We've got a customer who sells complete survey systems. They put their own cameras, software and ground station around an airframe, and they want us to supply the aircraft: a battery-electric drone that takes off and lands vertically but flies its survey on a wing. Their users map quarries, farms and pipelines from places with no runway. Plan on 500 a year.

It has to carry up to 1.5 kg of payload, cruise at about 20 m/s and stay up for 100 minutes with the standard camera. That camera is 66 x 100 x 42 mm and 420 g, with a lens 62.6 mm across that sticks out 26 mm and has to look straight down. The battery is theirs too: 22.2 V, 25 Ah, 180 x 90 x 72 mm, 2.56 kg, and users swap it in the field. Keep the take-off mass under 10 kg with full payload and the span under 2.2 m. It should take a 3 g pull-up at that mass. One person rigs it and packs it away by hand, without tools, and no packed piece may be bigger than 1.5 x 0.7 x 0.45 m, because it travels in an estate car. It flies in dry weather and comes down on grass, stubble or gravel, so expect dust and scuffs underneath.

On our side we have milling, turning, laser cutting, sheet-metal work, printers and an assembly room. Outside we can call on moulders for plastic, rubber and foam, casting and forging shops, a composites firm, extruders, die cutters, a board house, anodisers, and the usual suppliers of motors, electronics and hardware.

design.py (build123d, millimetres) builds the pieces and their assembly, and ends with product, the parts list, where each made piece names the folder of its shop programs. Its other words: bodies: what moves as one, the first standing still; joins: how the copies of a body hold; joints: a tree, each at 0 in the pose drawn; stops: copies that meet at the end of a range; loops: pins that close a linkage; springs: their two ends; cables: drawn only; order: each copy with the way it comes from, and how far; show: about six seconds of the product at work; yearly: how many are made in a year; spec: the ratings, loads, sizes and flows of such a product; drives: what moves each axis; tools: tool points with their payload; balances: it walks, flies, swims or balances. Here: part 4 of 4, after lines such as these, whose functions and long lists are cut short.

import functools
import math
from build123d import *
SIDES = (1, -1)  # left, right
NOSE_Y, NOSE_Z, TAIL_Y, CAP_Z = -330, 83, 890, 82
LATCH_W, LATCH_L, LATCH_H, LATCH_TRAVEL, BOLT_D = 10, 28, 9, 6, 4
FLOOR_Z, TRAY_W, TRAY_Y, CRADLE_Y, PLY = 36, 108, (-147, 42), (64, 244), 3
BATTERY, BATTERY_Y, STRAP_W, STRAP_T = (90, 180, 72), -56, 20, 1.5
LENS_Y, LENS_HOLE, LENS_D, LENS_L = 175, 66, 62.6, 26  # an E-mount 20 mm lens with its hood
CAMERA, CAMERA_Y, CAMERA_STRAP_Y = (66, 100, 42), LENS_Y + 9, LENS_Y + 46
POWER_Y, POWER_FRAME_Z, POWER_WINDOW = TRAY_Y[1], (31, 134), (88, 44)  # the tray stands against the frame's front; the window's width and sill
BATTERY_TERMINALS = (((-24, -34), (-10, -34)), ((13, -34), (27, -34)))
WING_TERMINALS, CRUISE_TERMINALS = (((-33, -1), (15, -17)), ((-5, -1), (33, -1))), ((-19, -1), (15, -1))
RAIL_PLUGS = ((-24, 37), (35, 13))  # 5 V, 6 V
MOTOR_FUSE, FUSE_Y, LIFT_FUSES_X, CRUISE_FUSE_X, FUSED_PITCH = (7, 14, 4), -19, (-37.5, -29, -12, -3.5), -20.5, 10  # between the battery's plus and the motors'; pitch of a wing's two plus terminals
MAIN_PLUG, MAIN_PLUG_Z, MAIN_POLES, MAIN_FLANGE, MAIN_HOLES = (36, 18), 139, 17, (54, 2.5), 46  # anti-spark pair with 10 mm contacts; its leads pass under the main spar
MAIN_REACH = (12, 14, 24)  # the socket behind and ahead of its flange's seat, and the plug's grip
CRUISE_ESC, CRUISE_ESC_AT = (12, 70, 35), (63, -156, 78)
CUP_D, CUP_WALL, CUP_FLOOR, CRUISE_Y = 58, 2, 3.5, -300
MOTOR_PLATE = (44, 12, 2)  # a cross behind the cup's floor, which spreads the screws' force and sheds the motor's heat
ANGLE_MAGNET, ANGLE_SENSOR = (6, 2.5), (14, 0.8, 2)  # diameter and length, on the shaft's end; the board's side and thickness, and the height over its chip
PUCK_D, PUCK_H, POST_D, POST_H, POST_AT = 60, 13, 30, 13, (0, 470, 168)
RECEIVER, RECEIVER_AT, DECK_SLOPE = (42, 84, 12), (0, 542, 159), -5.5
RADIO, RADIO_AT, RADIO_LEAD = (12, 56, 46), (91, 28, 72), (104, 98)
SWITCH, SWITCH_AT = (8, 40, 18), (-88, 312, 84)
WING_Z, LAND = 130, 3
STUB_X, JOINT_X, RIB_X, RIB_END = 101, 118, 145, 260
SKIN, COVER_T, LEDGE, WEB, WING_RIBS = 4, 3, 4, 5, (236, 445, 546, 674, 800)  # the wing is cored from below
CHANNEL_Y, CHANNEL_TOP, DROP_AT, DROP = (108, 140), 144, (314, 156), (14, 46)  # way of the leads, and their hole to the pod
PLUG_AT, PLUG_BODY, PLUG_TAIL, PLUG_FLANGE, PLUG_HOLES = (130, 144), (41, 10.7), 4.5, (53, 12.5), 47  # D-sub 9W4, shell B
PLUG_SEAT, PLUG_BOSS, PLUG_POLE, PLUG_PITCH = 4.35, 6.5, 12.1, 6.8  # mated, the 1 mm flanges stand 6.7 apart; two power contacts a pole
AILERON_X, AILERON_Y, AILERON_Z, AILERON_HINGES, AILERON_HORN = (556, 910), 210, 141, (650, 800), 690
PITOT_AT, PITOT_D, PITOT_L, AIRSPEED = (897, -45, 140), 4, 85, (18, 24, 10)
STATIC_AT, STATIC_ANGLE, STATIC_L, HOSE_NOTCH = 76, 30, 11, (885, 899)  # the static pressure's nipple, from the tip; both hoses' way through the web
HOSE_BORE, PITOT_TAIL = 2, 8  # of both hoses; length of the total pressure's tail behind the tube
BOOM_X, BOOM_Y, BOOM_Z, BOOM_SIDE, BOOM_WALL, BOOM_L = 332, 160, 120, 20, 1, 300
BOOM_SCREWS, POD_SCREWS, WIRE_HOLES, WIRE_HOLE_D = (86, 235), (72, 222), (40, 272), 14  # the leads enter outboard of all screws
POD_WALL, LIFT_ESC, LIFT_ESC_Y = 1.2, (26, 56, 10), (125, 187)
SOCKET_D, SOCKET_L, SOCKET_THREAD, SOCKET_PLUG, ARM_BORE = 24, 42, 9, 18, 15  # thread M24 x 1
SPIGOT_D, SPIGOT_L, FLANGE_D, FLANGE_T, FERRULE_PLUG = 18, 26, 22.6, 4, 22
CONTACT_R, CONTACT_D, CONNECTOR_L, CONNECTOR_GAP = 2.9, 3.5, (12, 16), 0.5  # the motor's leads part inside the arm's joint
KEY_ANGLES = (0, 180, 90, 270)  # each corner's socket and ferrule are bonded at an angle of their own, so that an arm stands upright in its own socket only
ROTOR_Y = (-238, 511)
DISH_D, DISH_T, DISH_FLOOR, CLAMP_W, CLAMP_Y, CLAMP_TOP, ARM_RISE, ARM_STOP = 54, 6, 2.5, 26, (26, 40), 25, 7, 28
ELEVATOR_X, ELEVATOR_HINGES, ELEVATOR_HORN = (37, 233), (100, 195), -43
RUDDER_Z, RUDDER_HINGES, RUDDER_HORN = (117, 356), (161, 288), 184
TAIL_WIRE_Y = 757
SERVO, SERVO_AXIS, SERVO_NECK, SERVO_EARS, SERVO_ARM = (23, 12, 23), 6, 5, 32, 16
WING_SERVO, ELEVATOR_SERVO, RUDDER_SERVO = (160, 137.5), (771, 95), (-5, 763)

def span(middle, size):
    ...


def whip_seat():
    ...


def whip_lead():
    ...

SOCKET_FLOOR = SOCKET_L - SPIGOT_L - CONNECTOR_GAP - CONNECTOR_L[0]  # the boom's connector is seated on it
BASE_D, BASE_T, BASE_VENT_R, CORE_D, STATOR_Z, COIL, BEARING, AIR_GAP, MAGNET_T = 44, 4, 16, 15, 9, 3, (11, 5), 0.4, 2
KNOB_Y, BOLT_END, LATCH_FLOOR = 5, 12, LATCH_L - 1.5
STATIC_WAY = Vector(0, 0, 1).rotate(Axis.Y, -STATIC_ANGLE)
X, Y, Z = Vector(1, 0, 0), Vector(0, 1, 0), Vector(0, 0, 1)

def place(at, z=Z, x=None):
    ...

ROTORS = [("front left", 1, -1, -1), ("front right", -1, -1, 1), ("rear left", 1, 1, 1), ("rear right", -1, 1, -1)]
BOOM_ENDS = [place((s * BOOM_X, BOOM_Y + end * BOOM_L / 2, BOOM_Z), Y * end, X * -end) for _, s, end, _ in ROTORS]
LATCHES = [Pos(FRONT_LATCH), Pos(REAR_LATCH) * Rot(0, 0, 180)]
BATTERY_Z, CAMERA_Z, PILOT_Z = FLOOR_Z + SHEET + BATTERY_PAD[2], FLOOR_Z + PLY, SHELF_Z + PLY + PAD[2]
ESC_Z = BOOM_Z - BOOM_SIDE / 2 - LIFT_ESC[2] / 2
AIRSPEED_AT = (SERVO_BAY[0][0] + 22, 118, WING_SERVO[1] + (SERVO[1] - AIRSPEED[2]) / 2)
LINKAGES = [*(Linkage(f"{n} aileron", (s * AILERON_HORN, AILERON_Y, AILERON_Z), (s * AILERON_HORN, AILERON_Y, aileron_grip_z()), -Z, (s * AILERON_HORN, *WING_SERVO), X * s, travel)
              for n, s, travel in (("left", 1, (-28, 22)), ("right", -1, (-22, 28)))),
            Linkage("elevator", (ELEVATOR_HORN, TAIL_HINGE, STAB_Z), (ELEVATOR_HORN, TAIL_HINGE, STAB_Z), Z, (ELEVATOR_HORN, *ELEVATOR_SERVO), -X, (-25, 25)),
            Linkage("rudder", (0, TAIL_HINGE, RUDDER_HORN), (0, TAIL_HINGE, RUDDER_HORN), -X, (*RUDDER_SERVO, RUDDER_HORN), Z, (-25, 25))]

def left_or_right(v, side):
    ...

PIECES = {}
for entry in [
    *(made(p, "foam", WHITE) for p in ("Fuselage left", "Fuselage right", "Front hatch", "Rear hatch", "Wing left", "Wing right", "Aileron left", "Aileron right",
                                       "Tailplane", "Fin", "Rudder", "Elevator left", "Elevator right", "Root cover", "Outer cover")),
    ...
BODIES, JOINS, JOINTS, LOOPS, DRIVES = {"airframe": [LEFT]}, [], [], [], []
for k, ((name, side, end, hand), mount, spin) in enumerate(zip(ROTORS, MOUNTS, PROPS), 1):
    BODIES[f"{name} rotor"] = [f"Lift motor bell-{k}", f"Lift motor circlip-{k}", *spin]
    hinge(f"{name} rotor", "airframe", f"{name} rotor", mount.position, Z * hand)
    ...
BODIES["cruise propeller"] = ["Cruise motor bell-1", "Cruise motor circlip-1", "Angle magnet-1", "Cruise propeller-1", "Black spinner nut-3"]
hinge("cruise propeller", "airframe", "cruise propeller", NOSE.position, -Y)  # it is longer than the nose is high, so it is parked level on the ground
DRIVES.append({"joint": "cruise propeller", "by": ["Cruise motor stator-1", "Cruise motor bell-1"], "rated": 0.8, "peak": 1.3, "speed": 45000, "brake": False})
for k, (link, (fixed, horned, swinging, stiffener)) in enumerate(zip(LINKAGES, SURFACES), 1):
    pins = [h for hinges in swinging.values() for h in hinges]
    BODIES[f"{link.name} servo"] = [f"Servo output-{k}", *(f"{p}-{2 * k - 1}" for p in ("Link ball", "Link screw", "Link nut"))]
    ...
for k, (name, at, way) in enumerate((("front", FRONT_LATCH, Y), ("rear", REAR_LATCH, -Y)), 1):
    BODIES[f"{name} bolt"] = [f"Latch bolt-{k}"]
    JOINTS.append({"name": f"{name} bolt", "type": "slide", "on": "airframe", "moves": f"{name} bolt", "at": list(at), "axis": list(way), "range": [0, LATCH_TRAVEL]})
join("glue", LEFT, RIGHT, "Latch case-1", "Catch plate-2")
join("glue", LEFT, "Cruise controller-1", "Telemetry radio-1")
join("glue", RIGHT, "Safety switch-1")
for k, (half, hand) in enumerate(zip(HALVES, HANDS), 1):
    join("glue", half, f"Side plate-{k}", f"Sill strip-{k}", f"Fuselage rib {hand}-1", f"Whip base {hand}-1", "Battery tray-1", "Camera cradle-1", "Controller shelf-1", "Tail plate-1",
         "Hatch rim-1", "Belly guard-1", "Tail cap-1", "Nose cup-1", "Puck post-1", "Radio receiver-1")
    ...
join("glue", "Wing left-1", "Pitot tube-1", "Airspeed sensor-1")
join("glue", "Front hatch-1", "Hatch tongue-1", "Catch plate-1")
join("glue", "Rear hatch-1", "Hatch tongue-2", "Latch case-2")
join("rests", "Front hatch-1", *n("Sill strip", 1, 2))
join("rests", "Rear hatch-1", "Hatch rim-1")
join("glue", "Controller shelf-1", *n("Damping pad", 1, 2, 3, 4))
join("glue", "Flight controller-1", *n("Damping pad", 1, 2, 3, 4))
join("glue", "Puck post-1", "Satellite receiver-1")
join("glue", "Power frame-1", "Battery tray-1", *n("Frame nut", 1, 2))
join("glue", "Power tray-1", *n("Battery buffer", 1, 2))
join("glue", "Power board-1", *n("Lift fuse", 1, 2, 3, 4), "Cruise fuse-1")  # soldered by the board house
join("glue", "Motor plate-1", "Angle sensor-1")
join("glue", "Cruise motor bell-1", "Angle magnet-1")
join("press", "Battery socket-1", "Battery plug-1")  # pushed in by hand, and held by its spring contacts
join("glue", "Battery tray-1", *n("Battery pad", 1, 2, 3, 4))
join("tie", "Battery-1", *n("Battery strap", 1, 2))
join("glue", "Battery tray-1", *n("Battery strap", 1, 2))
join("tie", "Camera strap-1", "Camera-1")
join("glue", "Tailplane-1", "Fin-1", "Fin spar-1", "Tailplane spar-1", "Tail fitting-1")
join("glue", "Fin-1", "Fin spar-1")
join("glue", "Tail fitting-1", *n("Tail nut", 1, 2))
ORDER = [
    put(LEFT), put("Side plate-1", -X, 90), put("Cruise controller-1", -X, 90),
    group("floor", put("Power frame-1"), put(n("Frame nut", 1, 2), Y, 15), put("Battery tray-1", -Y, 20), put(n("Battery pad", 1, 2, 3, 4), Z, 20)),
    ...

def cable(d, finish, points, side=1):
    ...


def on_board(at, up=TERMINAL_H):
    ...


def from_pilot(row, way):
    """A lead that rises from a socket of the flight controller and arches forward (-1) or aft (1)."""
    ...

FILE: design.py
# Rails
#   22.2 V from the battery (6 AWG) through the anti-spark plug (180 A, 300 A for a minute), two 8 AWG leads a pole and the board's shunts:
#     57 A in hover with the full payload, 117 A in transition, 212 A with all five motors at their peak; pulling the plug cuts every drive
#   5 V, 2 A from the board's first converter, behind a 2 A fuse: flight controller, and through it receivers, radio, switch and camera trigger
#   6 V, 5 A from the second converter, behind a 3 A fuse: the flight controller's servo bus, 4.8 A with all four servos stalled, and the airspeed sensor
# Loads
#   lift motors, 38 A peak: each behind its 60 A fuse on the board and on its 40 A controller in the pod, with two 14 AWG leads and two 40 A contacts of its own in the wing's plug;
#     three 14 AWG phase wires through the arm's connector
#   cruise motor, 60 A peak: 100 A fuse on the board, 80 A controller in the nose with a lead from the angle sensor, three 12 AWG phase wires through the cup; 12 AWG supply from the board, signal from the flight controller
#   the wing plug's five small contacts: 6 V, its own return, aileron servo, and the CAN pair to both lift controllers and the airspeed sensor
#   tail servos: two leads up the tail's riser
#   satellite receiver, radio receiver with its two coaxial leads, telemetry radio, camera: one lead each to the flight controller
#   safety switch: its own input, which disarms all five controllers
# The heavy leads are screwed to the board by ring lugs; these are undone from the payload bay before its tray is drawn into the battery's bay
# Lugs, cable ties, and the small plugs at the servos, the controllers and the tail's seat, are not drawn
AWG = {6: 8, 8: 6.5, 12: 4.5, 14: 3.5}  # over the silicone
POLES, SIGNAL = ("red rubber", "black rubber"), "black rubber"
PLUG_Y, PLUG_Z = PLUG_AT
SOCKET_BACK, PLUG_BACK, LEAD_Z = *span(JOINT_X, 2 * (PLUG_SEAT + PLUG_TAIL)), (WING_Z + COVER_T + CHANNEL_TOP) / 2
ESC_SIDE, ESC_END = BOOM_X - LIFT_ESC[0] / 2, [y + s * LIFT_ESC[1] / 2 for y, s in zip(LIFT_ESC_Y, (-1, 1))]
CRUISE_X, (CRUISE_FRONT, CRUISE_BACK) = CRUISE_ESC_AT[0], span(CRUISE_ESC_AT[1], CRUISE_ESC[1])
CABLES = []
for pole, s, feeds, outlet in zip(POLES, (-1, 1), BATTERY_TERMINALS, CRUISE_TERMINALS):
    x, z, front, seat = -s * MAIN_POLES / 2, MAIN_PLUG_Z, BATTERY_Y - BATTERY[1] / 2, POWER_Y - PLY
    CABLES.append(cable(AWG[6], pole, [(x, *p) for p in ((front, 74), (front - 2, 74), (front - 22, 82), (front - 30, 102), (front - 22, 122), (front - 2, 131), (front + 66, z - 2), (seat - 60, z), (seat - sum(MAIN_REACH[1:]), z))]))
    for terminal, out in zip(sorted(feeds, key=lambda at: abs(at[0])), (-3.5, 3.5)):
        (u, y, low), lane, back = on_board(terminal), x - s * out, seat + MAIN_REACH[0]
        CABLES.append(cable(AWG[8], pole, [(lane, back, z - 2), (lane, back + 12, z - 7), (lane, y + 22, z - 25), (lane + 0.2 * (u - lane), y + 29, low + 38),
                                           (lane + 0.6 * (u - lane), y + 25, low + 15), (lane + 0.9 * (u - lane), y + 12, low + 3), (u, y, low)]))
    (x, y, z), lane = on_board(outlet), 100 + 4 * s
    CABLES.append(cable(AWG[12], pole, [(x, y, z), (x + 1, y + 7, z + 4), *([(x + 9, y + 16, lane - 6), (x + 27, y + 18, lane)] if s > 0 else [(x + 8, y + 17, lane - 2)]),
                                        (41, y + 20, lane), (54 + s, y + 11, lane), (58 + s, POWER_Y + 6, lane),
                                        (58 + s, POWER_Y - 10, lane), (61, -75, 88 + 5 * s), (CRUISE_X, CRUISE_BACK + 8, 82 + 5 * s), (CRUISE_X, CRUISE_BACK, 82 + 5 * s)]))
    for side, terminals in zip(SIDES, WING_TERMINALS):
        for end in (-1, 1):
            (x, y, z), contact, low = on_board(terminals[s > 0]), PLUG_Y + PLUG_POLE * s + PLUG_PITCH / 2 * end, 77 - 8 * s - 2.25 * end
            x, z = side * x, z - (2 if s > 0 else FUSED_PITCH / 2) * end
            across = ((0.05, 8, 0), (0.2, 16, 0.3), (0.5, 19, 1), (0.8, 22, 1), (0.97, 32, 1)) if x < 20 else ((0.15, 9, 0.45), (0.75, 26, 1))
            way = [(x + share * (56 - x), y + aft, z + down * (low - z)) for share, aft, down in across]
            CABLES.append(cable(AWG[14], pole, [(x, y, z), *way, (56, contact - 16, low), (56, contact - 4.7, low + 4.7), (56, contact, low + 16), (56, contact, PLUG_Z - 18),
                                                (61, contact, PLUG_Z - 5), (74, contact, PLUG_Z), (SOCKET_BACK, contact, PLUG_Z)], side))
            y, lane = DROP_AT[1] + 13 * end + 3 * s, PLUG_Y + 8 * s + 2 * end
            CABLES.append(cable(AWG[14], pole, [(PLUG_BACK, contact, PLUG_Z), (PLUG_BACK + 16, contact, PLUG_Z), (200, lane - 6, LEAD_Z), (WING_RIBS[0], lane - 6, LEAD_Z), (270, (lane + y) / 2, LEAD_Z + 4.5 + 3.5 * end),
                                                (DROP_AT[0] - 16, y, LEAD_Z + 3), (DROP_AT[0] - 4.5, y, LEAD_Z - 1.8), (DROP_AT[0], y, WING_Z - 4), (DROP_AT[0] + 0.5, y, ESC_Z + 11), (ESC_SIDE, y, ESC_Z + 1)], side))

for (_, side, end, _), boom_end, key in zip(ROTORS, BOOM_ENDS, KEY_ANGLES):
    y = DROP_AT[1] + end * 5.5
    CABLES.append(cable(2, SIGNAL, [(PLUG_BACK, PLUG_Y + end, PLUG_Z + 2), (PLUG_BACK + 12, PLUG_Y + end, PLUG_Z + 2), (200, PLUG_Y - 6 + end, LEAD_Z + 3), (WING_RIBS[0], PLUG_Y - 6 + end, LEAD_Z + 3),
                                    (DROP_AT[0] - 14, y, LEAD_Z + 3), (DROP_AT[0] - 4, y, LEAD_Z - 1), (DROP_AT[0], y, WING_Z - 3), (DROP_AT[0] + 0.5, y, ESC_Z + 11), (ESC_SIDE, y, ESC_Z + 1)], side))
    start, hole, tip = ((y - BOOM_Y) * end - BOOM_L / 2 for y in (ESC_END[end > 0], WIRE_HOLES[end > 0], ROTOR_Y[end > 0]))
    # the bundle's way round the pod's boss and up through the grommet: aside, along, height, slope
    bundle = [(9.4, start - hole, ESC_Z, 0), (9.4, -48, ESC_Z - 0.5, 0), (9, -33, 103, 0), (3.4, -19.5, 101.6, 0), (1.3, -13.3, 101.8, 0), (0.2, -5.2, 104.2, 32), (0, 0.4, 110.5, 65),
              (0, 5.9, 116.8, 32), (0, 14, 119.2, 0)]
    for lane, wire, contact in zip((0, -1, 1), PolarLocations(0.59 * AWG[14], 3, 90), PolarLocations(CONTACT_R, 3, 90 + (key + 60) % 120 - 60)):
        (u, v, _), (cu, cv, _) = wire.position, contact.position
        way = [(u - side * end * aside, z - BOOM_Z + v * math.cos(math.radians(slope)), hole + along - v * math.sin(math.radians(slope))) for aside, along, z, slope in bundle]
        level, back = (lane * (AWG[14] + 0.1), 2.8 - ARM_RISE), SOCKET_L - SPIGOT_L + CONNECTOR_L[1]
        for run in ([*way, (cu, cv, SOCKET_FLOOR - 4), (cu, cv, SOCKET_FLOOR)], [(cu, cv, back), (cu, cv, back + 25), (u, v, tip - 100), (*level, tip - 50), (*level, tip - BASE_D / 2)]):
            CABLES.append(cable(AWG[14], SIGNAL, [(boom_end * Pos(p)).position for p in run]))
vent = BASE_VENT_R * math.sqrt(0.5)
for k, wire in enumerate(PolarLocations(0.59 * AWG[12], 3, 120)):
    x, z, lane = vent + wire.position.X, NOSE_Z - vent + wire.position.Y, CRUISE_ESC_AT[2] + 7 * (1, -1, 0)[k]
    CABLES.append(cable(AWG[12], SIGNAL, [(CRUISE_X, CRUISE_FRONT, lane), (CRUISE_X - 1.5, CRUISE_FRONT - 8, lane), (x + 28, -230, z + 3), (x + 3, -268, z), (x, -288, z), (x, CRUISE_Y - STATOR_Z + COIL, z)]))
sensor_y = CRUISE_Y + CUP_FLOOR + MOTOR_PLATE[2] + ANGLE_SENSOR[1]
CABLES.append(cable(2.5, SIGNAL, [(0, sensor_y, NOSE_Z + 5), (0, sensor_y + 4, NOSE_Z + 5), (4, -281, 89), (17, -264, 91), (47, -238, 92), (CRUISE_X - 1.5, CRUISE_FRONT - 8, 91), (CRUISE_X, CRUISE_FRONT, 91)]))
for side, plug in zip(SIDES, RAIL_PLUGS):
    x, y, z = left_or_right(on_board(plug, 4), side)
    CABLES.append(cable(3, SIGNAL, [*from_pilot(0, -1), (28, 245, 120), (44, 205, 108), (46, 160, 102), (42, 105, z - 4), (x + 3, y + 24, z), (x, y + 6, z), (x, y, z)], side))
    CABLES.append(cable(3, SIGNAL, [*from_pilot(1, -1), (32, 250, 126), (40, 205, 120), (42, 165, 120), (48, PLUG_Y + 8, 133), (60, PLUG_Y + 0.5, PLUG_Z - 1.5), (80, PLUG_Y, PLUG_Z), (SOCKET_BACK, PLUG_Y, PLUG_Z)], side))
    lane, servo_x = CHANNEL_Y[1] - 4, AILERON_HORN - SERVO_NECK - SERVO[2]
    CABLES.append(cable(2.5, SIGNAL, [(PLUG_BACK, PLUG_Y, PLUG_Z - 2), (PLUG_BACK + 12, PLUG_Y, PLUG_Z - 2), (200, PLUG_Y - 4, LEAD_Z - 3), (WING_RIBS[0], PLUG_Y - 4, LEAD_Z - 3), (BOOM_X - 20, lane - 6, LEAD_Z + 2),
                                      (BOOM_X + 20, lane - 6, LEAD_Z + 2), (600, lane - 4, LEAD_Z), (servo_x - 20, lane - 2, LEAD_Z), (servo_x - 7, lane + 5, LEAD_Z), (servo_x, lane + 14, LEAD_Z)], side))
    riser = [(6, 440, 112), (3, 600, 66), (2, TAIL_WIRE_Y - 40, 56), (2, TAIL_WIRE_Y - 12, 58), (2, TAIL_WIRE_Y, 72), (2, TAIL_WIRE_Y, 86)]
    servo = [(0, TAIL_WIRE_Y, 108), (-0.5, TAIL_WIRE_Y, 135), (-4, TAIL_WIRE_Y, RUDDER_HORN - SERVO_NECK - SERVO[2])] if side > 0 else \
        [(6, TAIL_WIRE_Y, 94), (-ELEVATOR_HORN - SERVO_NECK - SERVO[2], TAIL_WIRE_Y, ELEVATOR_SERVO[1] + 3)]
    CABLES.append(cable(2.5, SIGNAL, [*from_pilot(5, 1), *riser, *servo], side))
    x, y, z = (whip_seat() * Pos(whip_lead())).position
    CABLES.append(cable(1.8, SIGNAL, [(x, y, z), (x - 8, y, z), (x - 15, y - 6, z + 4), (x - 16, y - 22, z + 10), (RECEIVER[0] / 2, y - 40, z + 6)], side))
x, y, z = AIRSPEED_AT
NIPPLE = [(place(PITOT_AT, Y, X) * Pos(Z * STATIC_AT + STATIC_WAY * along)).position for along in (STATIC_L + 5, STATIC_L)]
CABLES += [
    cable(2.5, SIGNAL, [(PLUG_BACK, PLUG_Y - 3, PLUG_Z - 2), (PLUG_BACK + 12, PLUG_Y - 3, PLUG_Z - 2), (200, PLUG_Y - 9, LEAD_Z - 3), (WING_RIBS[0], PLUG_Y - 9, LEAD_Z - 3), (BOOM_X - 20, y, LEAD_Z + 2),
                        (BOOM_X + 20, y, LEAD_Z + 2), (600, y, z), (x - AIRSPEED[0] / 2, y, z)]),
    cable(3.5, "clear", [(x + AIRSPEED[0] / 2, y + 2.5, z), (x + 40, y + 2.5, z), (840, y + 2.5, z), (878, y - 3, z), (PITOT_AT[0] - 2, y - 25, z + 1), (PITOT_AT[0], 74, PITOT_AT[2]),
                         (PITOT_AT[0], PITOT_AT[1] + PITOT_L + PITOT_TAIL, PITOT_AT[2])]),  # total pressure
    cable(3.5, "clear", [(x + AIRSPEED[0] / 2, y - 2.5, z), (x + 40, y - 2.5, z), (840, y - 2.5, z), (874, y - 8, z), (HOSE_NOTCH[0] + 2, y - 28, z + 1), (HOSE_NOTCH[0] + 3, 74, PITOT_AT[2]),
                         (HOSE_NOTCH[0] + 2.5, 58, PITOT_AT[2]), *NIPPLE]),  # static pressure
    cable(2.5, SIGNAL, [*from_pilot(2, -1), (44, 262, 118), (61, 200, 92), (63, 110, 82), (63, POWER_Y + 35, 76), (58, POWER_Y, 68), (60, -85, 68), (CRUISE_X, CRUISE_BACK, 66)]),
    cable(3, SIGNAL, [*from_pilot(3, -1), (46, 262, 122), (60, 170, 102), (63, RADIO_LEAD[0] + 16, 99), (76, RADIO_LEAD[0] + 1.5, RADIO_LEAD[1]), (90, RADIO_LEAD[0] - 0.5, RADIO_LEAD[1]),
                      (100, RADIO_LEAD[0] - 11, 96), (95, 76, 89), (RADIO_AT[0] + 1, RADIO_AT[1] + RADIO[1] / 2, 86)]),
    cable(3, SIGNAL, [*from_pilot(4, 1), (8, 420, 128), (1, POST_AT[1] - 14, 128), (0, POST_AT[1], 143), (0, POST_AT[1], 160), (0, POST_AT[1], POST_AT[2] + POST_H)]),
    cable(3, SIGNAL, [*from_pilot(4, 1), (10, 420, 122), (1, RECEIVER_AT[1] - 16, 118), (0, RECEIVER_AT[1], 134), (0, RECEIVER_AT[1], 146), RECEIVER_AT], -1),
    cable(2.5, SIGNAL, [*from_pilot(2, -1), (34, 296, 130), (44, 299, 112), (47, 304, 96), (57, 310, 85), (72, *SWITCH_AT[1:]), (-SWITCH_AT[0] - SWITCH[0] / 2, *SWITCH_AT[1:])], -1),
    cable(2.5, SIGNAL, [*from_pilot(3, -1), (28, 266, 120), (20, 256, 82), (16, 247, 67), (15, CAMERA_Y + CAMERA[1] / 2, 63)], -1),
]

product = {
    "name": "Electric 4+1 quadplane survey drone, 1950 mm span",
    "yearly": 500,
    "pieces": PIECES, "bodies": BODIES, "joins": JOINS, "joints": JOINTS, "loops": LOOPS, "drives": DRIVES,
    "stops": [{"joint": f"{name} bolt", "at": at, "between": [f"Latch bolt-{k}", f"Latch case-{k}"]} for k, name in enumerate(("front", "rear"), 1) for at in (0, LATCH_TRAVEL)],
    "springs": [{"copy": f"Latch spring-{k}", "from": ["airframe", list((p * Pos(0, LATCH_FLOOR, 0)).position)], "to": [f"{name} bolt", list((p * Pos(0, BOLT_END, 0)).position)]}
                for k, (name, p) in enumerate(zip(("front", "rear"), LATCHES), 1)],
    "tools": [{"on": "Camera cradle-1", "at": [0, LENS_Y, CAMERA_Z], "payload_kg": 1.5}],
    "balances": True,
    "cables": CABLES,
    "order": ORDER,
    "show": [{"move": {f"{k.name} servo": 28 for k in LINKAGES}, "seconds": 0.7}, {"move": {f"{k.name} servo": -28 for k in LINKAGES}, "seconds": 1},
             {"move": {f"{k.name} servo": 0 for k in LINKAGES}, "seconds": 0.5},
             {"move": {f"{r[0]} rotor": 1440 for r in ROTORS}, "seconds": 2, "steady": True},
             {"move": {**{f"{r[0]} rotor": 2160 for r in ROTORS}, "cruise propeller": 720, "elevator servo": -12}, "seconds": 1, "steady": True},
             {"move": {"cruise propeller": 2160, "elevator servo": 0}, "seconds": 1.3, "steady": True}],
    # 4030 g empty, with the 2560 g battery and the 420 g camera (an estimate) that are drawn in it; the watts are the mean of a flight that empties the battery
    "spec": {"size": [1950, 1300, None], "grams": 7010, "volts": 22.2, "watts": 333, "run_hours": 1.67},
}
